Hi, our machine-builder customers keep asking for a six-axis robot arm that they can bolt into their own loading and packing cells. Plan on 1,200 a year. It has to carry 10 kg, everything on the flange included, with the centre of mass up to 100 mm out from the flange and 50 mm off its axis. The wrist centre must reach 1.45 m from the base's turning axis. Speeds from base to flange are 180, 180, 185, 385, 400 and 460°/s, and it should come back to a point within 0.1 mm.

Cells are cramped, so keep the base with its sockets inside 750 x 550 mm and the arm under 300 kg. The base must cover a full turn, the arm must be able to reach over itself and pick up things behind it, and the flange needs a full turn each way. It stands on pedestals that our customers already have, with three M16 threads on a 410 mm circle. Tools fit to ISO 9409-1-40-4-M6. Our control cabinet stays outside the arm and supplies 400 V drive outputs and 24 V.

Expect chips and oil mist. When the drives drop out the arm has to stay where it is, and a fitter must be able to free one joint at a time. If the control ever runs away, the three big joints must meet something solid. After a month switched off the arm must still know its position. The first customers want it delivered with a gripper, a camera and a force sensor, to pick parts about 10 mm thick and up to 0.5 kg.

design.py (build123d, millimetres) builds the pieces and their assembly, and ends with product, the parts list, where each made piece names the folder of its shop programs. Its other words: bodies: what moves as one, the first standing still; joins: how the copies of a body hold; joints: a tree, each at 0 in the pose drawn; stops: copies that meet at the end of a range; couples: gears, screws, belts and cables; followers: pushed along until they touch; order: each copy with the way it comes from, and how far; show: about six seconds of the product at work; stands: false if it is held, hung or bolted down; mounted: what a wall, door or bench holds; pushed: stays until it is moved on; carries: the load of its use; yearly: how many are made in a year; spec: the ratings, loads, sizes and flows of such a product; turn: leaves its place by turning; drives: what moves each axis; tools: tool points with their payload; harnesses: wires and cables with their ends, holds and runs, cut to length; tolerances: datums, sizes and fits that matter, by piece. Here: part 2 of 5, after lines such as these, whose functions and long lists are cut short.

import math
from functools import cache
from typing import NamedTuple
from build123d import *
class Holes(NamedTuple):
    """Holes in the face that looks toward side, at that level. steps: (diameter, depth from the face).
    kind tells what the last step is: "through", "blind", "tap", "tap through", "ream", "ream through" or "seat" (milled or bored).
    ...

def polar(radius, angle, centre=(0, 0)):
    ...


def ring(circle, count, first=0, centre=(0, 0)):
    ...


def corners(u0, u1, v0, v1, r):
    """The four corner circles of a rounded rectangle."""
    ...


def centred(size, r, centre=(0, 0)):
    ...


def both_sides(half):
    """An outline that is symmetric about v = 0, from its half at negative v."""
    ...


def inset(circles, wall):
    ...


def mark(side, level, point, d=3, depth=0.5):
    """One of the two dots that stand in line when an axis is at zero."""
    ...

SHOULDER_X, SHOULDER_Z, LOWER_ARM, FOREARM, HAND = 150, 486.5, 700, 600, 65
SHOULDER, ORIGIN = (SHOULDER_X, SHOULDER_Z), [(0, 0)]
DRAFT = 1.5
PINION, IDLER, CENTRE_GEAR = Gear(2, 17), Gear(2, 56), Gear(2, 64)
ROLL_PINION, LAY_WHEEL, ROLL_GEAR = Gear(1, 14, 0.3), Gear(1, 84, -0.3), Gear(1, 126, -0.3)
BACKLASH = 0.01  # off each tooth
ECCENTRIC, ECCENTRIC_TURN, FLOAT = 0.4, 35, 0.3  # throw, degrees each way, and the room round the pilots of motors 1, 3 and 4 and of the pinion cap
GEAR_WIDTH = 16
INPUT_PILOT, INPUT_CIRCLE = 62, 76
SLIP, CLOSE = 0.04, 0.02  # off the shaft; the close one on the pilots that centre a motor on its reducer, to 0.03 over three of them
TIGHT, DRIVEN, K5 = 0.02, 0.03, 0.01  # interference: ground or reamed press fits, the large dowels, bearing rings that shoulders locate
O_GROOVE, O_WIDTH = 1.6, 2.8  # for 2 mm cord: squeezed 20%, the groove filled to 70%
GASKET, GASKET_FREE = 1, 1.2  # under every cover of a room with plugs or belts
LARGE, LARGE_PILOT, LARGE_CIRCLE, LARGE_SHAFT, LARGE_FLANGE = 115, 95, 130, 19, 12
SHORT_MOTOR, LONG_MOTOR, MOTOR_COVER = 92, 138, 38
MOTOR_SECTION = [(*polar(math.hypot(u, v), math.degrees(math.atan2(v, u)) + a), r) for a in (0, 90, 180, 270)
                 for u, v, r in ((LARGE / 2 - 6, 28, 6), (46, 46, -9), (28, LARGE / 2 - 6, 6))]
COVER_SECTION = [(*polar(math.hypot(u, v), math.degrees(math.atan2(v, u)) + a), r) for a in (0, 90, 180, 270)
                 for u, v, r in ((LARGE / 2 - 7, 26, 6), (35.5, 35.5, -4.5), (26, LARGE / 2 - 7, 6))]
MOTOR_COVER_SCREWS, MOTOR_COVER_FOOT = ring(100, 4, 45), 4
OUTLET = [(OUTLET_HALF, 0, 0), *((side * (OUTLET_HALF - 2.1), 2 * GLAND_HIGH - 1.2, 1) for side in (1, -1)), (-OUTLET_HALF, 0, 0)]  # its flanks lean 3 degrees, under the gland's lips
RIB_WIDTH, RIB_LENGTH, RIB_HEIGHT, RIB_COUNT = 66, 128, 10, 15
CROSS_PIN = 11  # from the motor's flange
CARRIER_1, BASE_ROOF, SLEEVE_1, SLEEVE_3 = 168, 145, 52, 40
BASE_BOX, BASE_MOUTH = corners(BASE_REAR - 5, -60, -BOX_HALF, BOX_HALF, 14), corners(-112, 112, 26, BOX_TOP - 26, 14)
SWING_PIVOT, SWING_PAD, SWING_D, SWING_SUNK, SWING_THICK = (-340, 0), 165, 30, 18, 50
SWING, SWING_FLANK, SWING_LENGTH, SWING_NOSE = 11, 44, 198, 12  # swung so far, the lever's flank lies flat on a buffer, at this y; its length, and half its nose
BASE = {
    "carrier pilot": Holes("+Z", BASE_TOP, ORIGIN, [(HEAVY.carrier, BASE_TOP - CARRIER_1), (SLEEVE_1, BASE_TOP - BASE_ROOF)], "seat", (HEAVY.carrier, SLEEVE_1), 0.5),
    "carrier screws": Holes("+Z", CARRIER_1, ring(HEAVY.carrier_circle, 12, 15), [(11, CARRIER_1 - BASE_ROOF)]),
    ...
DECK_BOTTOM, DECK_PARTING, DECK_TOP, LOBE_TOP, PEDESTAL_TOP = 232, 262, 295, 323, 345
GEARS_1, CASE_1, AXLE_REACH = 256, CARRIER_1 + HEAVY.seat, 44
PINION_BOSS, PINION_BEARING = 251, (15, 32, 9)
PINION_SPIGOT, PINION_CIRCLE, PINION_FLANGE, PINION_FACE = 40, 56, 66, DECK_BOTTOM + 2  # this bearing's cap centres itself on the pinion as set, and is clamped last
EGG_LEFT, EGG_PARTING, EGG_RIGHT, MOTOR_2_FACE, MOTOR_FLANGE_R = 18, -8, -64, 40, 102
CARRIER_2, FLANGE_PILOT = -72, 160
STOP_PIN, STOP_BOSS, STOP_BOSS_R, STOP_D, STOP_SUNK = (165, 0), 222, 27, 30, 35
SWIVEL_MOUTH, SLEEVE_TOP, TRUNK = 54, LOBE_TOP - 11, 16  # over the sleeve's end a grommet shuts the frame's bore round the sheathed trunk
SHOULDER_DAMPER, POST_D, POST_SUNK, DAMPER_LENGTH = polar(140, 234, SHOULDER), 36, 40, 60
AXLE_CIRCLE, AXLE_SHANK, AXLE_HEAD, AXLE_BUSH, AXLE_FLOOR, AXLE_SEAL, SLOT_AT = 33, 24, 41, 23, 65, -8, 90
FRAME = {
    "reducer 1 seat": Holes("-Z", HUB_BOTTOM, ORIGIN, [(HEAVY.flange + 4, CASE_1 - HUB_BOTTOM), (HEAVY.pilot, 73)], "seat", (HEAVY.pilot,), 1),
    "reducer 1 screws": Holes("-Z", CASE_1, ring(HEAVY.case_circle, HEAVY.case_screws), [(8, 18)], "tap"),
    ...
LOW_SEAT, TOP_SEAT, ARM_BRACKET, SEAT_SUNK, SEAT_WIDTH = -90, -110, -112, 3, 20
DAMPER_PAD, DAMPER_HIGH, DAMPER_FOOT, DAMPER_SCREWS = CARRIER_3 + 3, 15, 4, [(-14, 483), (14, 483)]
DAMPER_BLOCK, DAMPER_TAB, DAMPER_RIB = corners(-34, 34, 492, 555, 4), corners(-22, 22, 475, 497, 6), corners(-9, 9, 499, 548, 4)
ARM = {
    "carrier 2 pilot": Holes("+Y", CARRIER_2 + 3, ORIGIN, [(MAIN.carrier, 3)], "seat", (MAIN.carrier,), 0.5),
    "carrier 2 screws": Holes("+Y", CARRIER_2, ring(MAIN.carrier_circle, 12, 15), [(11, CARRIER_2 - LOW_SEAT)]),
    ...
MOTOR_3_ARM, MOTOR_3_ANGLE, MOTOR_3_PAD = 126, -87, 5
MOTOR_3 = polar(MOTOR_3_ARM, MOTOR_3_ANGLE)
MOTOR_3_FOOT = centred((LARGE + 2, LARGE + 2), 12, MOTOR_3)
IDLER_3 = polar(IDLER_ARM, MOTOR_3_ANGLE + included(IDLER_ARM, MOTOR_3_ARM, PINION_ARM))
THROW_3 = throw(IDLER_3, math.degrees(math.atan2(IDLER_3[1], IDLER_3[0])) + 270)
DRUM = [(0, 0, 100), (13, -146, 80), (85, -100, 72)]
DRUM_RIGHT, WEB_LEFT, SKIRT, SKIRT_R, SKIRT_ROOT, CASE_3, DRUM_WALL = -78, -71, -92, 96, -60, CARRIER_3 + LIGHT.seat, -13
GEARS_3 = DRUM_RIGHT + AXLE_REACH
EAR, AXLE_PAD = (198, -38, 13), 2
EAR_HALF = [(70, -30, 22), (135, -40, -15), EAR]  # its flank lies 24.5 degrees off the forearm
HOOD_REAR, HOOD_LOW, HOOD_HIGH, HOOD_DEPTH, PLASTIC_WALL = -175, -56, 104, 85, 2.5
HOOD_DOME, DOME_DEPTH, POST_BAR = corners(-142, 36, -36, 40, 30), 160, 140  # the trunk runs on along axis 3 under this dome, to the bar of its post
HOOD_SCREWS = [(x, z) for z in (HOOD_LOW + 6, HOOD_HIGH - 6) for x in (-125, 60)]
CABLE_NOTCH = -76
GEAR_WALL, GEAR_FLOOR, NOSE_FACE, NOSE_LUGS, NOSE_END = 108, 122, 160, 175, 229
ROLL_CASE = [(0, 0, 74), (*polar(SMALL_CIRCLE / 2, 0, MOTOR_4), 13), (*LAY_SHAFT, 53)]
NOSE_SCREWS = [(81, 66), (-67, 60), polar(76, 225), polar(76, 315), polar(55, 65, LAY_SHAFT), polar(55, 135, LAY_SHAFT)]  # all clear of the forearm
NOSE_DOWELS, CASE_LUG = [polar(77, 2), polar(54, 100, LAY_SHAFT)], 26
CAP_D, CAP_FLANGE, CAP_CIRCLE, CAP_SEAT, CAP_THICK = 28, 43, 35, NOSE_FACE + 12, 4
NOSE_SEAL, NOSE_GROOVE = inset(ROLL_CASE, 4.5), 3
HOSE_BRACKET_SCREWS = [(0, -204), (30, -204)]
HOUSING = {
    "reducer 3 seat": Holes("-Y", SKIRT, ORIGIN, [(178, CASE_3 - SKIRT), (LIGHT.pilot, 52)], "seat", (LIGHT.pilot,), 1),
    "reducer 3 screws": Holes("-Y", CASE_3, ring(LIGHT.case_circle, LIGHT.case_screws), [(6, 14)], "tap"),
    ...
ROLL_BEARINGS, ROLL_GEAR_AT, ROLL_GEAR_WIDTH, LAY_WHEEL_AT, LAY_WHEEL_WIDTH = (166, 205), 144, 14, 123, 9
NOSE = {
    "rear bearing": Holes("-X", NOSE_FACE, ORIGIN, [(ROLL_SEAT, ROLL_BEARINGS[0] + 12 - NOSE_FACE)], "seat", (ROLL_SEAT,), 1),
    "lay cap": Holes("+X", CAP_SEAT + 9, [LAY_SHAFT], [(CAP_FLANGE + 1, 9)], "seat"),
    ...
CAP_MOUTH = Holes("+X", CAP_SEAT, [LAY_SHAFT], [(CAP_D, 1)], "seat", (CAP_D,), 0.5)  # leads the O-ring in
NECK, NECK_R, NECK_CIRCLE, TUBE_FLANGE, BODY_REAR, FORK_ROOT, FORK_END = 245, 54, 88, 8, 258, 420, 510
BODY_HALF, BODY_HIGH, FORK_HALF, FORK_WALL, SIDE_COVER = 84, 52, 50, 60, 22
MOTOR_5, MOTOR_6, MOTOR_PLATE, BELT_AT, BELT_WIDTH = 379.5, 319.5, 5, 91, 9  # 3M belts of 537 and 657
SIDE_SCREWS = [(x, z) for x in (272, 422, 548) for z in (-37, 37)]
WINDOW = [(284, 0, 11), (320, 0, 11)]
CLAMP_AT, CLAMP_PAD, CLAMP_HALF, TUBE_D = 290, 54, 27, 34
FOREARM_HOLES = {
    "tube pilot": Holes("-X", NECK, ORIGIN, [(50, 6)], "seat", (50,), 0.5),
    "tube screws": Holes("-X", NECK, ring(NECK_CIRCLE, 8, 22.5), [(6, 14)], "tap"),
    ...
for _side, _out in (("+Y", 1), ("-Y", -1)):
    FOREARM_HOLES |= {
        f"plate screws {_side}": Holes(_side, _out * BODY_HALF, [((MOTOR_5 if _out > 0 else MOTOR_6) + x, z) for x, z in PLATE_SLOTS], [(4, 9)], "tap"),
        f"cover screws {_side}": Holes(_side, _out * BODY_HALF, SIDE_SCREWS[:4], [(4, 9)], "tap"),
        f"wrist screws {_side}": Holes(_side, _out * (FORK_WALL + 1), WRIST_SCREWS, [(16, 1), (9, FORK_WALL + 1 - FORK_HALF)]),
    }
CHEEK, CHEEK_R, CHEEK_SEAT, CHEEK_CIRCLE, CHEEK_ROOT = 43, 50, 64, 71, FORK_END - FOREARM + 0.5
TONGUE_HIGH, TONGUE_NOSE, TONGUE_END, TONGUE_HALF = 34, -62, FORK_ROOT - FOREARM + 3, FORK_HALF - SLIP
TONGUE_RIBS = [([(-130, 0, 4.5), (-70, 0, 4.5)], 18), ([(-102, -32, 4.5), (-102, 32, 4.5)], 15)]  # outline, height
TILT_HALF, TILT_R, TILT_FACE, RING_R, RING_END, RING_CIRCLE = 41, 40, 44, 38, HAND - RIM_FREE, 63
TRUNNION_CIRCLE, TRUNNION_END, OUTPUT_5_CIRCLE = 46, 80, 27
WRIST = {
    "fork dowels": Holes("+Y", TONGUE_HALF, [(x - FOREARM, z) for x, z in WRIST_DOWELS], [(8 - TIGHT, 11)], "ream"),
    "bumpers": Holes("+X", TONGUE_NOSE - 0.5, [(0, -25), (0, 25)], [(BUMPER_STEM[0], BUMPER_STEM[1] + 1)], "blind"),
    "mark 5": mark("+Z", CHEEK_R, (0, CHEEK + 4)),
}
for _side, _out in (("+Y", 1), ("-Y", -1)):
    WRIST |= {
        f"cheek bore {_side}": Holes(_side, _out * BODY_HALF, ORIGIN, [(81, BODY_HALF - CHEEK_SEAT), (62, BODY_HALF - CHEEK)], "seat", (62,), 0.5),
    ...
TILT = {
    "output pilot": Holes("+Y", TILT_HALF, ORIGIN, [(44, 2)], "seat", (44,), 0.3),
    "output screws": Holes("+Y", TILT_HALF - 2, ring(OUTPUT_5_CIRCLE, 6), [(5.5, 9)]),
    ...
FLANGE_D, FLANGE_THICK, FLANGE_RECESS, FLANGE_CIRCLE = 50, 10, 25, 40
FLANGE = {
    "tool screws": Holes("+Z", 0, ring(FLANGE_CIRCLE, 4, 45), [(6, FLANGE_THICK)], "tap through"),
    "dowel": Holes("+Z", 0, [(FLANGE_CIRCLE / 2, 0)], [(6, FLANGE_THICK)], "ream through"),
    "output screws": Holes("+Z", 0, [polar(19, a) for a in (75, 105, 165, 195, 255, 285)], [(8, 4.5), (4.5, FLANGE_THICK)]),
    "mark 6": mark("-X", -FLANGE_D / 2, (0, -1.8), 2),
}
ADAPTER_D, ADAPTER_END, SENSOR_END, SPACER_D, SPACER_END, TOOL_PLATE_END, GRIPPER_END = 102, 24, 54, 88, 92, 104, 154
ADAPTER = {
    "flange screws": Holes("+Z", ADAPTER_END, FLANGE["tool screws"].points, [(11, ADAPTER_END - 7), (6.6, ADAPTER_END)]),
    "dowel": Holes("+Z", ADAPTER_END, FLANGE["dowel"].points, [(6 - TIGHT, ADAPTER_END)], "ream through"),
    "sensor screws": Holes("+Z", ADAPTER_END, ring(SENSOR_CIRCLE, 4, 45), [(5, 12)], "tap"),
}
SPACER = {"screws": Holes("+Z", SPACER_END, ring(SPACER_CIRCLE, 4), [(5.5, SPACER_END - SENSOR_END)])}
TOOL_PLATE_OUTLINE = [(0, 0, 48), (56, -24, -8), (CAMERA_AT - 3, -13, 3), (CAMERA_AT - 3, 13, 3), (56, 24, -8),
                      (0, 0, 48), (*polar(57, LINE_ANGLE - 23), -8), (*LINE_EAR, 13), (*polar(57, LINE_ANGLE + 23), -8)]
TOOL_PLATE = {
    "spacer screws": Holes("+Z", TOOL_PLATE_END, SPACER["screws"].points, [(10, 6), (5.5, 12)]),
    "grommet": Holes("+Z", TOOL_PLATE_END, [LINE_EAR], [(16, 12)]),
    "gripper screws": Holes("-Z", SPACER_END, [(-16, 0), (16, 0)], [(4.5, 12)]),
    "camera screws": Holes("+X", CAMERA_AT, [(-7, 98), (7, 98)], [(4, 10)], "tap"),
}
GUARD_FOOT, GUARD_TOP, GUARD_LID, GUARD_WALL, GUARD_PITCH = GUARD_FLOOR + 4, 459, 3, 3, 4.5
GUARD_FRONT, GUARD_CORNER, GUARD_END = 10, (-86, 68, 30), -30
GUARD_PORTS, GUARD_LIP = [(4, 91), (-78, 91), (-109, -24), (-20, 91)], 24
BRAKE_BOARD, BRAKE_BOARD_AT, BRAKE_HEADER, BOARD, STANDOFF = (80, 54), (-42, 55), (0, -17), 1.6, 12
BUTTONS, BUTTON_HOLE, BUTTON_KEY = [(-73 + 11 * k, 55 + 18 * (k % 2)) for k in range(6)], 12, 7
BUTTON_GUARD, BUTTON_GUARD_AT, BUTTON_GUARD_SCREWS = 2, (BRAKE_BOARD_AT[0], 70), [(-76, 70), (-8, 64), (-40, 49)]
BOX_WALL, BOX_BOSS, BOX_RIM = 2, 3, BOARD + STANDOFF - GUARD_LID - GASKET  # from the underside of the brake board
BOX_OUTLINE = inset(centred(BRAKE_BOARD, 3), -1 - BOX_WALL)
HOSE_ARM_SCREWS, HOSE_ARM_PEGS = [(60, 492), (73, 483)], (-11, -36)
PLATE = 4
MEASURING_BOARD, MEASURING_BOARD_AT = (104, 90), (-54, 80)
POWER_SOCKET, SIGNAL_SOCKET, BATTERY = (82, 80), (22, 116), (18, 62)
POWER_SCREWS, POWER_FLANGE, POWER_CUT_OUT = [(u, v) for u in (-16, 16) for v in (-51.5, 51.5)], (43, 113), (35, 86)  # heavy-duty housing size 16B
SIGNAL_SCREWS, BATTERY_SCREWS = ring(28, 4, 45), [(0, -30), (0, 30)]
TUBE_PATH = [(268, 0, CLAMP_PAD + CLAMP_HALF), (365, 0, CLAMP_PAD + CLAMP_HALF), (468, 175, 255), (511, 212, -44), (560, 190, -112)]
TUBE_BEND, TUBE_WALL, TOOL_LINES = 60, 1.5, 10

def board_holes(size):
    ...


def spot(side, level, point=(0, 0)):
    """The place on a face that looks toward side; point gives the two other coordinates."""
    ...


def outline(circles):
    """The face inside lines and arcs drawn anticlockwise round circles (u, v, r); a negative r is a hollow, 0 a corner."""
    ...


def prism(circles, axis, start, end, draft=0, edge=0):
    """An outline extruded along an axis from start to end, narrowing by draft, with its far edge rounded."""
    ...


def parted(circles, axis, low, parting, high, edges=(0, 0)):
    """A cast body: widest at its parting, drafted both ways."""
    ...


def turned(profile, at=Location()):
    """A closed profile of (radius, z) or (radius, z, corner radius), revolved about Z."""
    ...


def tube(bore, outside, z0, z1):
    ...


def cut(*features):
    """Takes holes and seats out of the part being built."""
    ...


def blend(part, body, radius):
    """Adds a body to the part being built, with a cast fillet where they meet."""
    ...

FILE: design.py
@cache
def elbow_skin():
    with BuildPart() as part:
        add(prism(DRUM, "Y", 0, DRUM_RIGHT, DRAFT, 6))
        add(prism([(0, 0, SKIRT_R)], "Y", SKIRT_ROOT, SKIRT, DRAFT))
        add(prism([(86, -100, 66), (*EAR[:2], EAR[2] - 1), (70, -52, 22)], "Y", WEB_LEFT, DRUM_RIGHT, 3))
        add(prism(both_sides(EAR_HALF), "Y", DRUM_RIGHT + 1, SKIRT, DRAFT))
        add(prism(corners(90, NOSE_FACE - 4, -22, 22, 6), "Y", -66, DRUM_RIGHT, 3))  # ties the ear to the gear case
        add(prism([(*THROW_3[1], AXLE_HEAD / 2 + 2.5)], "Y", DRUM_RIGHT + 1, DRUM_RIGHT - AXLE_PAD, 5))
        add(prism(MOTOR_3_FOOT, "Y", 0, MOTOR_3_PAD, 5))
        add(prism([(GEAR_WALL + 4, HOOD_LOW, 0), (GEAR_WALL + 4, HOOD_HIGH, 0), *corners(HOOD_REAR, 0, HOOD_LOW, HOOD_HIGH, 30)[2:]], "Y", 0, DRUM_WALL + 1, 3, 3))
        add(prism(corners(-12, HOOD_DEPTH + GASKET + 1, HOOD_LOW - 1, HOOD_HIGH + 1, 9), "X", GEAR_WALL, GEAR_WALL + 10, 3, 4))
        add(prism(ROLL_CASE, "X", NOSE_FACE, GEAR_WALL))
        for lug in NOSE_SCREWS + NOSE_DOWELS:
            add(prism([(*lug, 8)], "X", NOSE_FACE, NOSE_FACE - CASE_LUG, 1, 3))
        add(prism(corners(-44, 0, -40, 40, 10), "X", GEAR_WALL + 2, 80))
    return part.part


@cache
def elbow_rooms():
    """The gear rooms of axes 3 and 4, and the way for the harness into the roll tube."""
    with BuildPart() as drum:
        add(prism(inset(DRUM, 9), "Y", DRUM_WALL, DRUM_RIGHT + 8, 0, 4))
        add(prism([(0, 0, SKIRT_R)], "Y", 0, SKIRT), mode=Mode.SUBTRACT)
        add(prism([(*IDLER_3, 29)], "Y", DRUM_RIGHT + 38, SKIRT), mode=Mode.SUBTRACT)
        add(prism(ROLL_CASE, "X", NOSE_FACE, ROLL_GEAR_AT - 10), mode=Mode.SUBTRACT)
        add(turned([(0, 70), (32, 70), (32, GEAR_WALL), (46, GEAR_WALL + 6), (46, NOSE_FACE), (0, NOSE_FACE)], spot("+X", 0)), mode=Mode.SUBTRACT)
        add(prism([(*HOUSING["fixture boss"].points[0], 10)], "Y", 0, SKIRT), mode=Mode.SUBTRACT)
        add(prism([(0, 0, 74), (*MOTOR_3, 50), (*IDLER_3, 61.5), (80, -24, -8)], "Y", DRUM_WALL, DRUM_RIGHT + 38))
        for screw in HOUSING["motor 3 screws"].points:  # bosses keep the screw holes out of the oil
            add(prism([(*screw, 9)], "Y", 0, DRUM_WALL - 3.5, 0, 2), mode=Mode.SUBTRACT)
        for x, z in HOSE_BRACKET_SCREWS:
            add(prism([(x, z, 8), (x, z - 14, 8)], "Y", 0, DRUM_WALL - 8), mode=Mode.SUBTRACT)
    with BuildPart() as case:
        add(prism(inset(ROLL_CASE, 7), "X", NOSE_FACE, ROLL_GEAR_AT - 3))
        add(prism(inset([(0, 0, 46), *ROLL_CASE[1:]], 7), "X", NOSE_FACE, GEAR_FLOOR))
    return drum.part, case.part, turned([(0, 84), (16, 84), (25, 96), (25, GEAR_WALL), (0, GEAR_WALL)], spot("+X", 0))


def make_elbow_housing():
    with BuildPart() as part:
        add(elbow_skin())
        add(elbow_rooms(), mode=Mode.SUBTRACT)
        cut(*HOUSING.values())
    return part.part


@cache
def nose_skin():
    with BuildPart() as part:
        add(prism(ROLL_CASE, "X", NOSE_FACE, NOSE_FACE + 13, 3, 4))
        blend(part, prism([(0, 0, 48)], "X", NOSE_FACE + 5, NOSE_END, 3), 8)
        for lug in NOSE_SCREWS:
            add(prism([(*lug, 8)], "X", NOSE_FACE, NOSE_LUGS, 3))
        for lug in NOSE_DOWELS:
            add(prism([(*lug, 8)], "X", NOSE_FACE, NOSE_FACE + 12, 3, 2))
    return part.part


def nose_room():
    return prism([(0, 0, 32)], "X", NOSE_FACE, NOSE_END)


def make_nose():
    with BuildPart() as part:
        add(nose_skin())
        add(nose_room(), mode=Mode.SUBTRACT)
        outer, inner = (prism(inset(NOSE_SEAL, side * NOSE_GROOVE / 2), "X", NOSE_FACE, NOSE_FACE + O_GROOVE) for side in (-1, 1))
        add(outer - inner, mode=Mode.SUBTRACT)
        cut(*NOSE.values(), CAP_MOUTH)
    return part.part


FORK_GAP = corners(FORK_ROOT, FORK_END + 30, -FORK_HALF, FORK_HALF, 5)


@cache
def forearm_skin():
    with BuildPart() as part:
        side = [(FORK_END + 20, -BODY_HIGH, 0), (FORK_END + 20, BODY_HIGH, 0), *corners(BODY_REAR - 2, FORK_END, -BODY_HIGH, BODY_HIGH, 22)[2:]]
        add(parted(side, "Y", -BODY_HALF, 0, BODY_HALF))
        split(bisect_by=Plane.YZ.offset(FORK_END), keep=Keep.BOTTOM)
        blend(part, turned([(0, NECK), (NECK_R, NECK), (NECK_R, NECK + 18, 12), (46, NECK + 45), (0, NECK + 45)], spot("+X", 0)), 8)
        add(prism(corners(CLAMP_AT - 16, CLAMP_AT + 16, -38, 38, 6), "Z", BODY_HIGH - 4, CLAMP_PAD, 5))
        for out in (1, -1):
            add(prism(corners(FORK_ROOT + 11, FORK_END - 8, -42, 42, 8), "Y", out * BODY_HALF, out * (FORK_WALL + 1), 3, 3), mode=Mode.SUBTRACT)
    return part.part


@cache
def forearm_room():
    with BuildPart() as part:
        add(prism(corners(274, FORK_ROOT - 7, -45, 45, 8)[:2] + corners(274, FORK_ROOT, -45, 45, 26)[2:], "Y", 14 - BODY_HALF, BODY_HALF - 14))
        add(prism(corners(278, FORK_ROOT - 8, -30, 30, 5)[:2] + corners(278, FORK_ROOT, -30, 30, 14)[2:], "Y", -BODY_HALF, BODY_HALF))
        add(prism([(0, 0, 22)], "X", NECK, 290))
        for point in FOREARM_HOLES["clamp screws"].points:
            add(prism([(*point, 9)], "Z", BODY_HIGH, 35, 3, 2), mode=Mode.SUBTRACT)
    return part.part


def make_forearm():
    with BuildPart() as part:
        add(forearm_skin())
        add(forearm_room(), mode=Mode.SUBTRACT)
        add(prism(FORK_GAP, "Z", -60, 60), mode=Mode.SUBTRACT)
        cut(*FOREARM_HOLES.values())
    return part.part


@cache
def wrist_skin():
    with BuildPart() as part:
        add(prism([(0, 0, CHEEK_R), (CHEEK_ROOT, CHEEK_R, 0), (CHEEK_ROOT, -CHEEK_R, 0)], "Y", CHEEK, BODY_HALF))
        add(prism(corners(CHEEK_ROOT + 8, -60, -42, 42, 6), "Y", BODY_HALF, 56, 3, 3), mode=Mode.SUBTRACT)
        for out in (1, -1):
            split(bisect_by=Plane((0, CHEEK, 0), z_dir=(0, *polar(1, out * DRAFT))))
        split(bisect_by=Plane((CHEEK_ROOT, CHEEK, 0), z_dir=(*polar(1, -DRAFT), 0)))
        mirror(about=Plane.XZ)
        tongue = parted(corners(TONGUE_END, TONGUE_NOSE, -FORK_HALF - 1.5, FORK_HALF + 1.5, 15), "Z", -TONGUE_HIGH, 0, TONGUE_HIGH)
        add(tongue & prism([(0, 0, 200)], "Y", -TONGUE_HALF, TONGUE_HALF))
        for out in (1, -1):
            add(prism(corners(-166, -74, -27, 27, 14), "Z", out * TONGUE_HIGH, out * 5, 4, 5), mode=Mode.SUBTRACT)
            add(prism([(-135, 0, 13)], "Z", 0, out * 22, 5, 3))
            for rib, high in TONGUE_RIBS:
                add(prism(rib, "Z", 0, out * high, 4, 2))
    return part.part


def make_wrist_housing():
    with BuildPart() as part:
        add(wrist_skin())
        for out in (1, -1):
            add(prism(corners(TONGUE_END, CHEEK_ROOT + 0.5, -CHEEK_R, CHEEK_R, 0), "Y", out * TONGUE_HALF, out * BODY_HALF), mode=Mode.SUBTRACT)
        cut(*WRIST.values())
    return part.part


@cache
def tilt_skin():
    with BuildPart() as part:
        add(prism([(0, 0, TILT_R)], "Y", -TILT_HALF, TILT_HALF))
        add(prism([(0, 0, RING_R)], "X", 0, TILT_FACE))
    return part.part


def make_tilt_body():
    with BuildPart() as part:
        add(tilt_skin())
        cut(*TILT.values())
    return part.part


# ---------------------------------------------------------------- covers

def motor_cover_skin():
    with BuildPart() as part:
        add(prism(COVER_SECTION, "Z", 0, MOTOR_COVER, 2, 3))
        add(prism(MOTOR_SECTION, "Z", 0, MOTOR_COVER_FOOT, 3))
    return part.part


def motor_cover_room():
    with BuildPart() as part:
        add(prism(inset(COVER_SECTION, 2.5), "Z", 0, MOTOR_COVER - 2.5, 2, 1.5))
        add(prism(OUTLET, "X", 45, 60))
        for point in MOTOR_COVER_SCREWS:
            add(prism([(*point, 2.4)], "Z", 0, MOTOR_COVER_FOOT, 2))
    return part.part


def make_motor_cover():
    with BuildPart() as part:
        add(motor_cover_skin())
        add(motor_cover_room(), mode=Mode.SUBTRACT)
    return part.part


def hood_outline(wall):
    """Open toward the gear case, with a flute for each screw."""
    def flute(x, z, inward):
        return [(x - 15 * inward, z + inward * 2, 8), (x, z, -5), (x + 15 * inward, z + inward * 2, 8)]
    front_low, front_high, rear_high, rear_low = corners(HOOD_REAR + 1, GEAR_WALL + 50, HOOD_LOW, HOOD_HIGH, 29)
    low_rear, low_front, high_rear, high_front = HOOD_SCREWS
    return inset([front_low, front_high, *flute(*high_front, -1), *flute(*high_rear, -1), rear_high, rear_low, *flute(*low_rear, 1), *flute(*low_front, 1)], wall)


def hood_skin():
    with BuildPart() as part:
        add(prism(hood_outline(0), "Y", 0, HOOD_DEPTH, DRAFT, 5))
        blend(part, prism(HOOD_DOME, "Y", HOOD_DEPTH - 5, DOME_DEPTH, 3, 14), 2.5)
        for x, z in HOOD_SCREWS:
            add(prism(corners(x - 13, x + 13, z - 5.5, z + 5.5, 2), "Y", 0, 3, 3))
        split(bisect_by=Plane.YZ.offset(GEAR_WALL - GASKET), keep=Keep.BOTTOM)
    return part.part


CABLE_ENTRY = [(CABLE_NOTCH + 23, 0, 0), (CABLE_NOTCH + 14, 18, 8), (CABLE_NOTCH - 14, 18, 8), (CABLE_NOTCH - 23, 0, 0)]


def hood_room():
    with BuildPart() as part:
        add(prism(hood_outline(PLASTIC_WALL), "Y", 0, HOOD_DEPTH - PLASTIC_WALL, DRAFT, 2.5))
        blend(part, prism(inset(HOOD_DOME, PLASTIC_WALL), "Y", HOOD_DEPTH - 5, DOME_DEPTH - PLASTIC_WALL, 3, 14 - PLASTIC_WALL), 5)
        add(prism(CABLE_ENTRY, "Z", HOOD_LOW - 2, HOOD_LOW + 10))
        for point in HOOD_SCREWS:
            add(prism([(*point, 2.3)], "Y", 0, 3))
    return part.part


def make_rear_cover():
    with BuildPart() as part:
        add(hood_skin())
        add(hood_room(), mode=Mode.SUBTRACT)
    return part.part


def brake_box_skin():
    return prism(BOX_OUTLINE, "Z", BOX_RIM, -BOX_BOSS - BOX_WALL, 1, 2.5)


def brake_box_room():
    """The board's screws draw the box against its gasket; the header looks out through the floor."""
    with BuildPart() as part:
        add(prism(inset(BOX_OUTLINE, BOX_WALL), "Z", BOX_RIM, -BOX_BOSS, 1, 0.5))
        for point in board_holes(BRAKE_BOARD):
            add(prism([(*point, 3.4)], "Z", -BOX_BOSS, 0, 1), mode=Mode.SUBTRACT)
            add(prism([(*point, 1.8)], "Z", 0, -BOX_BOSS - BOX_WALL, 1))
        add(prism(centred((32, 11), 1, BRAKE_HEADER), "Z", -BOX_BOSS, -BOX_BOSS - BOX_WALL, 1))
    return part.part


def make_brake_box():
    with BuildPart() as part:
        add(brake_box_skin())
        add(brake_box_room(), mode=Mode.SUBTRACT)
    return part.part


def elbow_damper_skin():
    with BuildPart() as part:
        add(prism(DAMPER_BLOCK, "Y", DAMPER_PAD, DAMPER_PAD + DAMPER_HIGH, DRAFT, 1))
        add(prism(DAMPER_TAB, "Y", DAMPER_PAD, DAMPER_PAD + DAMPER_FOOT, 3))
    return part.part


def elbow_damper_room():
    with BuildPart() as part:
        add(prism(inset(DAMPER_RIB, -0.3), "Y", DAMPER_PAD, DAMPER_PAD + DAMPER_HIGH, 2))
        for point in DAMPER_SCREWS:
            add(prism([(*point, 3.3)], "Y", DAMPER_PAD, DAMPER_PAD + DAMPER_FOOT, 2))
    return part.part


def make_elbow_damper():
    with BuildPart() as part:
        add(elbow_damper_skin())
        add(elbow_damper_room(), mode=Mode.SUBTRACT)
    return part.part


SIDE_OUTLINE = [(FOREARM, 0, CHEEK_R), *corners(BODY_REAR, FORK_END, -CHEEK_R, CHEEK_R, 20)[2:]]
SIDE_SLOPE = 22
GATE_AT, GATE_HALF, GATE_HIGH = 454, 6, 1.6  # an upright land on the rim's outer edge keeps the gate's vestige off the gasket


def side_cover_skin():
    with BuildPart() as part:
        add(prism(SIDE_OUTLINE, "Z", 0, SIDE_COVER, SIDE_SLOPE, 5))
        add(prism(corners(GATE_AT - GATE_HALF - 1.5, GATE_AT + GATE_HALF + 1.5, -CHEEK_R, 2.5 - CHEEK_R, 1), "Z", 0, GATE_HIGH + 0.2, 0.5))
        for point in SIDE_SCREWS:
            add(prism([(*point, 4.8)], "Z", SIDE_COVER, 3, DRAFT), mode=Mode.SUBTRACT)
    return part.part


def side_cover_room():
    with BuildPart() as part:
        add(prism(inset(SIDE_OUTLINE, 2.7), "Z", 0, SIDE_COVER - PLASTIC_WALL, SIDE_SLOPE, 2.5))
        for point in SIDE_SCREWS:
            add(prism([(*point, 6.8)], "Z", SIDE_COVER, 0, DRAFT), mode=Mode.SUBTRACT)
            add(prism([(*point, 2.3)], "Z", 0, 3))
        add(prism(WINDOW, "Z", SIDE_COVER - 5, SIDE_COVER))
    return part.part


def make_side_cover():
    with BuildPart() as part:
        add(side_cover_skin())
        add(side_cover_room(), mode=Mode.SUBTRACT)
    return part.part


# ---------------------------------------------------------------- gears and turned pieces

def half_tooth(gear, radius):
    """Half the angle that an involute tooth takes up at a radius."""
    pressure = math.radians(20)
    base = gear.pitch * math.cos(pressure)
    here = math.acos(min(base / radius, 1))
    thick = gear.module * (math.pi / 2 + 2 * gear.shift * math.tan(pressure)) - BACKLASH
    return math.degrees(thick / (2 * gear.pitch) + math.tan(pressure) - pressure - math.tan(here) + here)


def cut_teeth(gear, z0, z1):
    """Cuts the gaps of a spur gear into the blank being built; the first tooth points along X."""
    root, base = gear.tip - 2.25 * gear.module, gear.pitch * math.cos(math.radians(20))
    radii = [max(root, base), (max(root, base) + gear.tip) / 2, gear.tip + 0.1]
    step, edges = 360 / gear.teeth, []
    for k in range(gear.teeth):
        rise, fall = ([polar(r, k * step + side * half_tooth(gear, r)) for r in radii] for side in (-1, 1))
        foot = half_tooth(gear, radii[0])
        edges += [Edge.make_three_point_arc(*rise), Edge.make_line(rise[-1], fall[-1]), Edge.make_three_point_arc(*fall[::-1]),
                  Edge.make_three_point_arc(*(polar(root, k * step + a) for a in (foot, step / 2, step - foot)))]
        if base > root:
            edges += [Edge.make_line(polar(root, k * step - foot), rise[0]), Edge.make_line(fall[0], polar(root, k * step + foot))]
    gaps = Face(Wire.make_circle(gear.tip + 1), [Wire(edges)])
    extrude(gaps.moved(Pos(0, 0, z0)), z1 - z0, dir=(0, 0, 1), mode=Mode.SUBTRACT)


class Round(NamedTuple):
    """A turned piece along Z from start. outside, inside: (diameter, where it ends). Every outer corner has the chamfer, but for a bevel on the last."""
    start: float
    outside: list
    inside: list = []
    chamfer: float = 0.5
    bevel: float = 0


def contour(piece, inner=False):
    """The points (radius, z) along the outside or the bore, with their chamfers."""
    steps = (piece.inside or [(0, piece.outside[-1][1])]) if inner else piece.outside
    sign, z, points = -1 if inner else 1, piece.start, []
    for k, (d, end) in enumerate(steps):
        for at, neighbour, along in ((z, k - 1, 1), (end, k + 1, -1)):
            drop = sign * (d - steps[neighbour][0]) / 2 if 0 <= neighbour < len(steps) else math.inf
            c = piece.chamfer if d and drop > piece.chamfer else 0
            if piece.bevel and not inner and neighbour == len(steps):
                c = piece.bevel
            points += [(d / 2 - sign * c, at), (d / 2, at + along * c)][::along][:2 if c else 1]
        z = end
    return points


def lathe(piece):
    """Starts the part being built with its turned blank."""
    add(turned(contour(piece) + contour(piece, True)[::-1]))


def keyway(width, reach, z0, z1, turn=0):
    with Locations(Location((0, 0, z0), turn)):
        Box(reach, width, z1 - z0, align=(Align.MIN, Align.CENTER, Align.MIN), mode=Mode.SUBTRACT)


def setting_slots(circle, width, z0, z1):
    """The three curved slots by which an eccentric is turned and clamped."""
    with BuildSketch(Plane.XY.offset(z0), mode=Mode.PRIVATE) as slots:
        for k in range(3):
            middle = SLOT_AT + 120 * k
            SlotArc(Edge.make_three_point_arc(*(polar(circle / 2, middle + side * ECCENTRIC_TURN) for side in (-1, 0, 1))), width)
    extrude(slots.sketch, z1 - z0, dir=(0, 0, 1), mode=Mode.SUBTRACT)


class Key(NamedTuple):
    """DIN 6885 A; floor and reach count from the shaft's axis."""
    width: float
    height: float
    length: float
    floor: float
    reach: float
    at: float

    @property
    def ends(self):
        return [(0, self.at + side * (self.length - self.width) / 2, self.width / 2) for side in (-1, 1)]


PINION_1_END, PINION_3_END = PEDESTAL_TOP - GEARS_1 + 1, MOTOR_3_PAD + 1 - GEARS_3
PINION_1_FOOT, PINION_BORE = PEDESTAL_TOP - PINION_BOSS + PINION_BEARING[2], LARGE_SHAFT - TIGHT  # the pinions are shrunk on, then pinned
PINION_1 = Round(5, [(28, PINION_1_END - 18), (2 * PINION.tip, PINION_1_END), (PINION_BEARING[0] - K5, PINION_1_FOOT)], [(PINION_BORE, 38), (10, PINION_1_FOOT)])
PINION_3 = Round(5, [(28, PINION_3_END - 18), (2 * PINION.tip, PINION_3_END)], [(PINION_BORE, PINION_3_END)])
PIN_HOLE = {"cross pin": Holes("+X", 14, [(0, CROSS_PIN)], [(5, 28)])}
IDLER_BLANK = Round(-3, [(52, 0), (2 * IDLER.tip, GEAR_WIDTH)], [(36, 0), (42 - TIGHT, GEAR_WIDTH)])
IDLER_HOLES = {"grip holes": Holes("+Z", GEAR_WIDTH, ring(82, 6), [(12, GEAR_WIDTH)])}
CENTRE_BLANK = Round(0, [(2 * CENTRE_GEAR.tip, GEAR_WIDTH)], [(INPUT_PILOT, GEAR_WIDTH)])
CENTRE_HOLES = {"screws": Holes("+Z", GEAR_WIDTH, ring(INPUT_CIRCLE, 6), [(10, 5.5), (5.5, GEAR_WIDTH)])}
JOURNAL, JOURNAL_FROM = 20 - K5, 0.2 - AXLE_REACH - GEAR_WIDTH  # the eccentric; the cone before it finds the bearing
AXLE = Round(-73, [(16 - CLOSE, JOURNAL_FROM - 1.5), (18.7, JOURNAL_FROM), (JOURNAL + 2 * ECCENTRIC + 0.4, -AXLE_REACH), (AXLE_SHANK - CLOSE, 0), (AXLE_HEAD, 6)], [], 1)
AXLE_GROOVE = (AXLE_SHANK - 2 * O_GROOVE, AXLE_SHANK + 1, AXLE_SEAL - O_WIDTH / 2, AXLE_SEAL + O_WIDTH / 2)
IDLER_SPACER = Round(-AXLE_FLOOR - 9, [(AXLE_BUSH + TIGHT, JOURNAL_FROM - 0.3)], [(16, JOURNAL_FROM - 2), (19, JOURNAL_FROM - 0.3)], 0.3)
AXLE_HOLES = {"spanner holes": Holes("+Z", 6, ring(14, 2), [(4, 4)], "blind")}
AXLE_SLOTS = (AXLE_CIRCLE, 4.5, 0, 6)  # circle, width, from, to
PINION_CAP = Round(PINION_FACE - 5, [(PINION_FLANGE, PINION_FACE), (PINION_SPIGOT - SLIP, PINION_BOSS)])
PINION_CAP_HOLES = {"bearing seat": Holes("+Z", PINION_BOSS, ORIGIN, [(PINION_BEARING[1] - K5, PINION_BEARING[2]), (27, PINION_BEARING[2] + 1)], "seat", (PINION_BEARING[1] - K5,), 0.5),
                    "screws": Holes("-Z", PINION_CAP.start, ring(PINION_CIRCLE, 3), [(5.8, PINION_FACE - PINION_CAP.start)])}
CAP_FLOOR, CAP_SEAL = NOSE_FACE + 8.5, CAP_SEAT - 3
LAY_CAP = Round(NOSE_FACE + 0.5, [(CAP_D - CLOSE, CAP_SEAT), (CAP_FLANGE, CAP_SEAT + CAP_THICK)])
CAP_GROOVE = (CAP_D - 2 * O_GROOVE, CAP_D + 1, CAP_SEAL - O_WIDTH / 2, CAP_SEAL + O_WIDTH / 2)
CAP_HOLES = {"bearing seat": Holes("-Z", LAY_CAP.start, ORIGIN, [(22, CAP_FLOOR - LAY_CAP.start)], "seat", (22,), 0.3),
             "screws": Holes("+Z", CAP_SEAT + CAP_THICK, ring(CAP_CIRCLE, 3), [(3.4, CAP_THICK)]), "pulling thread": Holes("+Z", CAP_SEAT + CAP_THICK, ORIGIN, [(3, 4)], "tap")}
LAY = Round(GEAR_FLOOR - 7, [(8 + K5 / 2, GEAR_FLOOR), (10 + TIGHT, LAY_WHEEL_AT + LAY_WHEEL_WIDTH), (11.8, ROLL_GEAR_AT - 1),
                             (2 * ROLL_PINION.tip, NOSE_FACE - 1), (11, NOSE_FACE + 1), (8 + K5 / 2, NOSE_FACE + 8)], [], 0.3)
LAY_BLANK = Round(LAY_WHEEL_AT, [(2 * LAY_WHEEL.tip, LAY_WHEEL_AT + LAY_WHEEL_WIDTH)], [(10, LAY_WHEEL_AT + LAY_WHEEL_WIDTH)], 0.3)
LAY_KEY, ROLL_KEY = Key(3, 3, 8, 3.2, 6.4, LAY_WHEEL_AT + 4.5), Key(8, 7, 18, 21, 28.3, ROLL_GEAR_AT + 12.5)
ROLL_BLANK = Round(ROLL_GEAR_AT, [(2 * ROLL_GEAR.tip, ROLL_GEAR_AT + ROLL_GEAR_WIDTH), (64, ROLL_BEARINGS[0] - 1), (59, ROLL_BEARINGS[0])], [(50, ROLL_BEARINGS[0])], 0.3)
LOCKNUT = (48, 1.5, ROLL_GEAR_AT - 12, ROLL_GEAR_AT + 3)  # thread, pitch, from, to
ROLL_TUBE = Round(GEAR_WALL + 2, [(45, LOCKNUT[2]), (LOCKNUT[0], LOCKNUT[3]), (50 - TIGHT, ROLL_BEARINGS[1] - 1), (50 + TIGHT, ROLL_BEARINGS[1] + 12),
                                  (56, NECK - TUBE_FLANGE), (104, NECK), (50 - SLIP, NECK + 4)], [(32, NECK + 4)], 0.6)
ROLL_TUBE_HOLES = {"screws": Holes("+Z", NECK, FOREARM_HOLES["tube screws"].points, [(6.6, TUBE_FLANGE)]), "mark 4": mark("+Y", 52, (0, NECK - TUBE_FLANGE / 2))}
ROLL_SPACER = Round(ROLL_BEARINGS[0] + 12, [(56, ROLL_BEARINGS[1])], [(50.1, ROLL_BEARINGS[1])], 0.3)  # ground to its nose, which sets the preload
# The trunnion's flange runs 0.5 inside the cheek's bore, and keeps chips from the seal of the bearing behind it
TRUNNION = Round(24, [(36 - SLIP, TILT_HALF), (61, TILT_HALF + 6), (31, 54), (25 + K5, 66), (24, TRUNNION_END)], [(16 - K5, 29), (13, TRUNNION_END - 5), (16 - K5, TRUNNION_END)], 0.3)
TRUNNION_HOLES = {"screws": Holes("-Z", TILT_HALF, ring(TRUNNION_CIRCLE, 4, 45), [(4.5, 6)])}
BEARING_CAP = Round(53, [(62 - SLIP, CHEEK_SEAT), (79, CHEEK_SEAT + 8), (50, 76)], [(47, 67), (28, 76)])  # the bearing floats in it, against a disc spring
BEARING_CAP_HOLES = {"screws": Holes("+Z", CHEEK_SEAT + 8, ring(CHEEK_CIRCLE, 6), [(4.5, 8)])}
CROSS_SHAFT = Round(10, [(7.99, TRUNNION_END), (10.4, BELT_AT - 1), (7.99, BELT_AT + BELT_WIDTH + 1)], [], 0.3)
SHAFT_FLAT, CROSS_FLATS = 3.5, [(10, 22), (BELT_AT + 1, BELT_AT + BELT_WIDTH + 1)]
# A key drives each pulley and mitre gear, with 52 MPa at 1 N m; the set screw, square to it, keeps the hub in place and takes up the bore's play
HUB_KEY = Key(2, 2, 8, 2.8, 5, 0)
MITRE_KEY, PULLEY_KEY = (HUB_KEY._replace(at=z) for z in (17, BELT_AT + BELT_WIDTH / 2))
TILT_RING = Round(TILT_FACE + 0.5, [(2 * RING_R, RING_END)], [(70.1, TILT_FACE + 6), (55, 55), (51, RING_END)])
TILT_RING_HOLES = {"screws": Holes("+Z", RING_END, TILT["ring screws"].points, [(6, 5), (3.4, RING_END - TILT_FACE - 6)]), "mark 6": mark("+Y", RING_R, (0, RING_END - 3))}
TOOL_FLANGE = Round(-FLANGE_THICK, [(FLANGE_D, 0)], [(16, -6), (FLANGE_RECESS, 0)])

ADAPTER_BLANK = Round(-3, [(FLANGE_RECESS - SLIP, 0), (60, 6), (ADAPTER_D, ADAPTER_END)], [(16, ADAPTER_END)])
SPACER_BLANK = Round(SENSOR_END, [(SPACER_D, SPACER_END)], [(50, SPACER_END)], 1)
MOTOR_FLANGE = Round(EGG_LEFT - 5, [(FLANGE_PILOT - CLOSE, EGG_LEFT), (2 * MOTOR_FLANGE_R, MOTOR_2_FACE)], [(80, MOTOR_2_FACE - 5), (LARGE_PILOT, MOTOR_2_FACE)], 1, 3)
MOTOR_FLANGE_HOLES = {
    "frame screws": Holes("+Z", MOTOR_2_FACE, [(x - SHOULDER_X, SHOULDER_Z - z) for x, z in FRAME["flange screws"].points], [(12, 8), (6.6, MOTOR_2_FACE - EGG_LEFT)]),
    "motor screws": Holes("+Z", MOTOR_2_FACE, ring(LARGE_CIRCLE, 4, 45), [(8, 16)], "tap"),
    "hose arm screws": Holes("+Z", MOTOR_2_FACE, [(x - SHOULDER_X, SHOULDER_Z - z) for x, z in HOSE_ARM_SCREWS], [(6, 14)], "tap"),
}
LEVEL_PLUG = Holes("+X", MOTOR_FLANGE_R - 2, [(-25, 27)], [(8, 13)], "tap")  # lets the air out while axis 2 is filled
LEVEL_WAY = LEVEL_PLUG._replace(steps=[(6.8, 74)], kind="blind")
SWIVEL_SLEEVE = Round(-5, [(78, 0), (SLEEVE_1 - 0.1, SLEEVE_TOP - BASE_ROOF)], [(44, SLEEVE_TOP - BASE_ROOF)], 1)
ELBOW_SLEEVE = Round(-5, [(66, 0), (SLEEVE_3 - 0.1, 2 - TOP_SEAT)], [(34, 2 - TOP_SEAT)], 1)
SWIVEL_SLEEVE_HOLES = {"screws": Holes("-Z", -5, BASE["sleeve screws"].points, [(4.5, 5)])}
ELBOW_SLEEVE_HOLES = {"screws": Holes("-Z", -5, [(x, z - LOWER_ARM) for x, z in ARM["sleeve screws"].points], [(4.5, 5)])}
STOP_STUD = (12, 21)
STOP_PIN_BLANK, STOP_PIN_FLATS = Round(-80, [(32, -STOP_SUNK - 1), (STOP_D - SLIP, 0), STOP_STUD], [], 0.6), (13.5, -80, -72)
POST_BLANK, POST_FLATS = Round(-108, [(45, -POST_SUNK - DAMPER_LENGTH), (POST_D - SLIP, 0), STOP_STUD], [], 1), (20.5, -108, -102)  # 270 MPa at the drive's peak
SWING_SEAT = SWING_THICK - 8  # the screw's head is sunk in the bush
SWING_BUSH = Round(-SWING_SUNK, [(SWING_D - SLIP, SWING_THICK + 1), (40, SWING_THICK + 4)], [(11, SWING_SEAT), (18, SWING_THICK + 4)])


def make_swivel_pinion():
    with BuildPart() as part:
        lathe(PINION_1)
        cut_teeth(PINION, PINION_1_END - 18, PINION_1_END)
        cut(*PIN_HOLE.values())
    return part.part


def make_elbow_pinion():
    with BuildPart() as part:
        lathe(PINION_3)
        cut_teeth(PINION, PINION_3_END - 18, PINION_3_END)
        cut(*PIN_HOLE.values())
    return part.part


def make_idler():
    with BuildPart() as part:
        lathe(IDLER_BLANK)
        cut(*IDLER_HOLES.values())
        cut_teeth(IDLER, 0, GEAR_WIDTH)
    return part.part


def make_centre_gear():
    with BuildPart() as part:
        lathe(CENTRE_BLANK)
        cut(*CENTRE_HOLES.values())
        cut_teeth(CENTRE_GEAR, 0, GEAR_WIDTH)
    return part.part


def make_lay_shaft():
    with BuildPart() as part:
        lathe(LAY)
        cut_teeth(ROLL_PINION, ROLL_GEAR_AT - 1, NOSE_FACE - 1)
        add(prism(LAY_KEY.ends, "X", LAY_KEY.floor, LAY_KEY.reach), mode=Mode.SUBTRACT)
    return part.part


def make_lay_wheel():
    with BuildPart() as part:
        lathe(LAY_BLANK)
        keyway(LAY_KEY.width, LAY_KEY.reach, LAY_WHEEL_AT, LAY_WHEEL_AT + LAY_WHEEL_WIDTH)
        cut_teeth(LAY_WHEEL, LAY_WHEEL_AT, LAY_WHEEL_AT + LAY_WHEEL_WIDTH)
    return part.part


def make_roll_gear():
    with BuildPart() as part:
        lathe(ROLL_BLANK)
        keyway(ROLL_KEY.width, ROLL_KEY.reach, ROLL_GEAR_AT, ROLL_BEARINGS[0])
        cut_teeth(ROLL_GEAR, ROLL_GEAR_AT, ROLL_GEAR_AT + ROLL_GEAR_WIDTH)
    return part.part


def make_roll_tube():
    with BuildPart() as part:
        lathe(ROLL_TUBE)
        cut(*ROLL_TUBE_HOLES.values())
        add(prism(ROLL_KEY.ends, "X", ROLL_KEY.floor, ROLL_KEY.reach), mode=Mode.SUBTRACT)
    return part.part


def flat(at, z0, z1):
    """A flat on the shaft being built, square to X."""
    with Locations((at, 0, z0)):
        Box(10, 30, z1 - z0, align=(Align.MIN if at > 0 else Align.MAX, Align.CENTER, Align.MIN), mode=Mode.SUBTRACT)


def keyseat(key, side=1):
    """A keyseat in the shaft being built, toward Y."""
    add(prism(key.ends, "Y", side * key.floor, side * key.reach), mode=Mode.SUBTRACT)


def make_cross_shaft():
    with BuildPart() as part:
        lathe(CROSS_SHAFT)
        for span, key in zip(CROSS_FLATS, (MITRE_KEY, PULLEY_KEY)):
            flat(SHAFT_FLAT, *span)
            keyseat(key)
    return part.part


def make_stop_pin():
    with BuildPart() as part:
        lathe(STOP_PIN_BLANK)
        for side in (1, -1):
            flat(side * STOP_PIN_FLATS[0], *STOP_PIN_FLATS[1:])
    return part.part


def make_damper_post():
    with BuildPart() as part:
        lathe(POST_BLANK)
        for side in (1, -1):
            flat(side * POST_FLATS[0], *POST_FLATS[1:])
    return part.part


def make_idler_axle():
    with BuildPart() as part:
        lathe(AXLE)
        add(turned(tube(*AXLE_GROOVE)), mode=Mode.SUBTRACT)
        add(turned(tube(JOURNAL, AXLE_SHANK + 4, JOURNAL_FROM, -AXLE_REACH), Pos(ECCENTRIC, 0)), mode=Mode.SUBTRACT)
        setting_slots(*AXLE_SLOTS)
        cut(*AXLE_HOLES.values())
    return part.part


def make_lay_cap():
    with BuildPart() as part:
        lathe(LAY_CAP)
        add(turned(tube(*CAP_GROOVE)), mode=Mode.SUBTRACT)
        cut(*CAP_HOLES.values())
    return part.part


def make_pinion_cap():
    with BuildPart() as part:
        lathe(PINION_CAP)
        cut(*PINION_CAP_HOLES.values())
    return part.part


def make_idler_spacer():
    with BuildPart() as part:
        lathe(IDLER_SPACER)
    return part.part


def make_roll_spacer():
    with BuildPart() as part:
        lathe(ROLL_SPACER)
    return part.part


def make_trunnion():
    with BuildPart() as part:
        lathe(TRUNNION)
        cut(*TRUNNION_HOLES.values())
    return part.part


def make_bearing_cap():
    with BuildPart() as part:
        lathe(BEARING_CAP)
        cut(*BEARING_CAP_HOLES.values())
    return part.part


def make_tilt_ring():
    with BuildPart() as part:
        lathe(TILT_RING)
        cut(*TILT_RING_HOLES.values())
    return part.part


def make_tool_flange():
    with BuildPart() as part:
        lathe(TOOL_FLANGE)
        cut(*FLANGE.values())
    return part.part


def make_tool_adapter():
    with BuildPart() as part:
        lathe(ADAPTER_BLANK)
        cut(*ADAPTER.values())
    return part.part


def make_tool_spacer():
    with BuildPart() as part:
        lathe(SPACER_BLANK)
        cut(*SPACER.values())
    return part.part


def make_motor_flange():
    with BuildPart() as part:
        lathe(MOTOR_FLANGE)
        cut(*MOTOR_FLANGE_HOLES.values(), LEVEL_PLUG, LEVEL_WAY)
    return part.part


def make_swivel_sleeve():
    with BuildPart() as part:
        lathe(SWIVEL_SLEEVE)
        cut(*SWIVEL_SLEEVE_HOLES.values())
    return part.part


def make_elbow_sleeve():
    with BuildPart() as part:
        lathe(ELBOW_SLEEVE)
        cut(*ELBOW_SLEEVE_HOLES.values())
    return part.part


def make_swing_bush():
    with BuildPart() as part:
        lathe(SWING_BUSH)
    return part.part


# ---------------------------------------------------------------- profiles, tube, plates and brackets

def make_motor_ribs():
    with BuildPart() as part:
        with BuildSketch():
            Rectangle(RIB_WIDTH, 3, align=(Align.CENTER, Align.MIN))
            with Locations((0, 3)), GridLocations((RIB_WIDTH - 2.2) / (RIB_COUNT - 1), 0, RIB_COUNT, 1):
                Trapezoid(2.2, RIB_HEIGHT - 3, 87, align=(Align.CENTER, Align.MIN))
        extrude(amount=RIB_LENGTH)
    return part.part


GUARD_HOLES = {"lid screws": Holes("+Z", GUARD_TOP, GUARD_PORTS, [(4, 10)], "tap"), "floor screws": Holes("-Z", GUARD_FOOT, GUARD_PORTS, [(4, 10)], "tap")}


def guard_section():
    x, y, r = GUARD_CORNER
    with BuildSketch() as section:
        add(outline([(GUARD_FRONT, y + r, 0), (x, y, r), (x - r, GUARD_END, 0), (x - r + GUARD_WALL, GUARD_END, 0), (x, y, GUARD_WALL - r), (GUARD_FRONT, y + r - GUARD_WALL, 0)]))
        ribs = [Pos(x + k * GUARD_PITCH, y + r) for k in range(int((GUARD_FRONT - x) / GUARD_PITCH) + 1)]
        ribs += [Pos(*polar(r, 90 + a, (x, y))) * Rot(0, 0, a) for a in range(27, 90, 9)]  # a smooth band at the start of the corner
        ribs += [Pos(x - r, y - k * GUARD_PITCH) * Rot(0, 0, 90) for k in range(int((y - GUARD_END) / GUARD_PITCH) + 1)]
        with Locations(*ribs):
            Trapezoid(2.8, 4, 80)
        with Locations(*GUARD_PORTS):
            Circle(5)
    return section.sketch


def make_ribbed_guard():
    with BuildPart() as part:
        extrude(Pos(0, 0, GUARD_FOOT) * guard_section(), GUARD_TOP - GUARD_FOOT)
        cut(*GUARD_HOLES.values())
    return part.part


def make_cable_tube():
    with BuildPart() as part:
        with BuildLine() as path:
            FilletPolyline(*TUBE_PATH, radius=TUBE_BEND)
        with BuildSketch(Plane(TUBE_PATH[0], z_dir=(1, 0, 0))):
            Circle(TUBE_D / 2)
            Circle(TUBE_D / 2 - TUBE_WALL, mode=Mode.SUBTRACT)
        sweep(path=path.line)
    return part.part


def make_tool_plate():
    with BuildPart() as part:
        add(prism(TOOL_PLATE_OUTLINE, "Z", SPACER_END, TOOL_PLATE_END))
        cut(*TOOL_PLATE.values())
    return part.part


class Sheet(NamedTuple):
    """A blank on z = 0: its outline, round holes (u, v, d), other cut-outs and tapped holes (u, v, thread).
    bends: the u at which a flange starts to rise, square; it lies further from u = 0."""
    thick: float
    rim: list
    holes: list = []
    windows: list = []
    taps: list = []
    bends: list = []

    @property
    def allowance(self):
        return math.pi / 2 * 1.38 * self.thick


def sized(points, d, centre=(0, 0)):
    return [(u + centre[0], v + centre[1], d) for u, v in points]


def blank(sheet, tapped=True):
    with BuildSketch() as sketch:
        add(outline(sheet.rim))
        for u, v, d in sheet.holes + sheet.taps * tapped:
            with Locations((u, v)):
                Circle(d / 2, mode=Mode.SUBTRACT)
        for window in sheet.windows:
            add(outline(window), mode=Mode.SUBTRACT)
    return sketch.sketch


def fold(sheet):
    """Starts the part being built with a blank, bent on an inner radius of one thickness."""
    t, whole = sheet.thick, Solid.extrude(blank(sheet).face(), (0, 0, sheet.thick))
    add(whole)
    for u in sheet.bends:
        out = math.copysign(1, u)
        split(bisect_by=Plane((u, 0, 0), z_dir=(-out, 0, 0)))
    for u in sheet.bends:
        out = math.copysign(1, u)
        hinge = Axis((u, 0, 2 * t), (0, -out, 0))
        flange = whole.split(Plane((u + out * sheet.allowance, 0, 0), z_dir=(out, 0, 0))).moved(Pos(-out * sheet.allowance, 0, 0))
        revolve(flange.faces().sort_by(Axis((0, 0, 0), (out, 0, 0)))[0], hinge, 90)
        add(flange.rotate(hinge, 90))


def on_flank(u, r):
    """A corner circle of the swing stop, on the flank that meets a buffer."""
    return u, (u * math.sin(math.radians(SWING)) + r - SWING_FLANK) / math.cos(math.radians(SWING)), r


def open_ring(bore, outside, start, end, gap, r=1):
    """A ring from one angle to the other, each end half a gap short."""
    def corner(radius, angle, side):
        return *polar(radius, angle + side * math.degrees(math.asin((gap / 2 + r) / radius))), r
    outer, inner = outside / 2 - r + 0.05, bore / 2 + r + 0.05
    return [corner(outer, start, 1), (0, 0, outside / 2), corner(outer, end, -1), corner(inner, end, -1), (0, 0, -bore / 2), corner(inner, start, 1)]


ANGLE_HOLES, ANGLE_SET, ANGLE_NECK, ANGLE_BAR, POST_FACE = [(0, -7), (0, 7)], 8.5, 27, 40, 14
GUARD_ANGLES = [(-2, 30, -90), (-50, -28, 180)]  # where each stands on the floor plate, and its turn
COIL_TURN = 118
COIL_SCREWS = ring(30, 2, 270 - COIL_TURN)
PLATE_RIM = corners(-128, 128, 7, 153, 8)
HOOD_FRONT = GEAR_WALL - GASKET_FREE
KEYS, KEYPAD_SCREWS = ([(y - BUTTON_GUARD_AT[1], BUTTON_GUARD_AT[0] - x) for x, y in points] for points in (BUTTONS, BUTTON_GUARD_SCREWS))
KEYPAD = corners(-26, 13, -41, 41, 3)
SHEETS = {
    "Bottom cover": Sheet(3, [(0, 0, 165)], sized(BASE["cover screws"].points, 5.5) + [(0, 0, 3)]),  # condensate drains through its middle
    "Bottom gasket": Sheet(GASKET_FREE, [(0, 0, 165)], sized(BASE["cover screws"].points, 5.5), [[(0, 0, 149)]]),
    "Connector plate": Sheet(PLATE, PLATE_RIM, sized(BASE["plate screws"].points, 5.5) + sized(board_holes(MEASURING_BOARD), 4.2, MEASURING_BOARD_AT) + [(*SIGNAL_SOCKET, 20.5)],
                             [centred(POWER_CUT_OUT, 3, POWER_SOCKET)],
                             sized(POWER_SCREWS, 4, POWER_SOCKET) + sized(SIGNAL_SCREWS, 3, SIGNAL_SOCKET) + sized(BATTERY_SCREWS, 3, BATTERY)),
    "Plate gasket": Sheet(GASKET_FREE, PLATE_RIM, sized(BASE["plate screws"].points, 6), [BASE_MOUTH]),
    "Motor gasket": Sheet(GASKET_FREE, MOTOR_SECTION, sized(MOTOR_COVER_SCREWS, 4.5), [inset(COVER_SECTION, 4)]),
    "Side gasket": Sheet(GASKET_FREE, SIDE_OUTLINE, sized(SIDE_SCREWS, 4.5), [both_sides([(267, -22, 4), (276, -31, -5), (286, -40, 5), (410, -40, 5)]), [(FOREARM, 0, 43)]]),
    "Hood gasket": Sheet(GASKET_FREE, [(HOOD_FRONT, HOOD_HIGH, 0), *corners(HOOD_REAR, 0, HOOD_LOW, HOOD_HIGH, 30)[2:], (HOOD_FRONT, HOOD_LOW, 0), (HOOD_FRONT, HOOD_LOW + 5, 0),
                                       *((x, z, -r) for x, z, r in hood_outline(5)[:1:-1]), (HOOD_FRONT, HOOD_HIGH - 5, 0)], sized(HOOD_SCREWS, 4.5)),
    "Wall gasket": Sheet(GASKET_FREE, [(0, HOOD_LOW, 0), *corners(0, HOOD_DEPTH + GASKET, HOOD_LOW, HOOD_HIGH, 8)[:2], (0, HOOD_HIGH, 0), (0, HOOD_HIGH - 6, 0),
                                       *((y, z, -2) for y, z, _ in corners(0, HOOD_DEPTH + GASKET, HOOD_LOW, HOOD_HIGH, 8)[1::-1]), (0, HOOD_LOW + 6, 0)]),
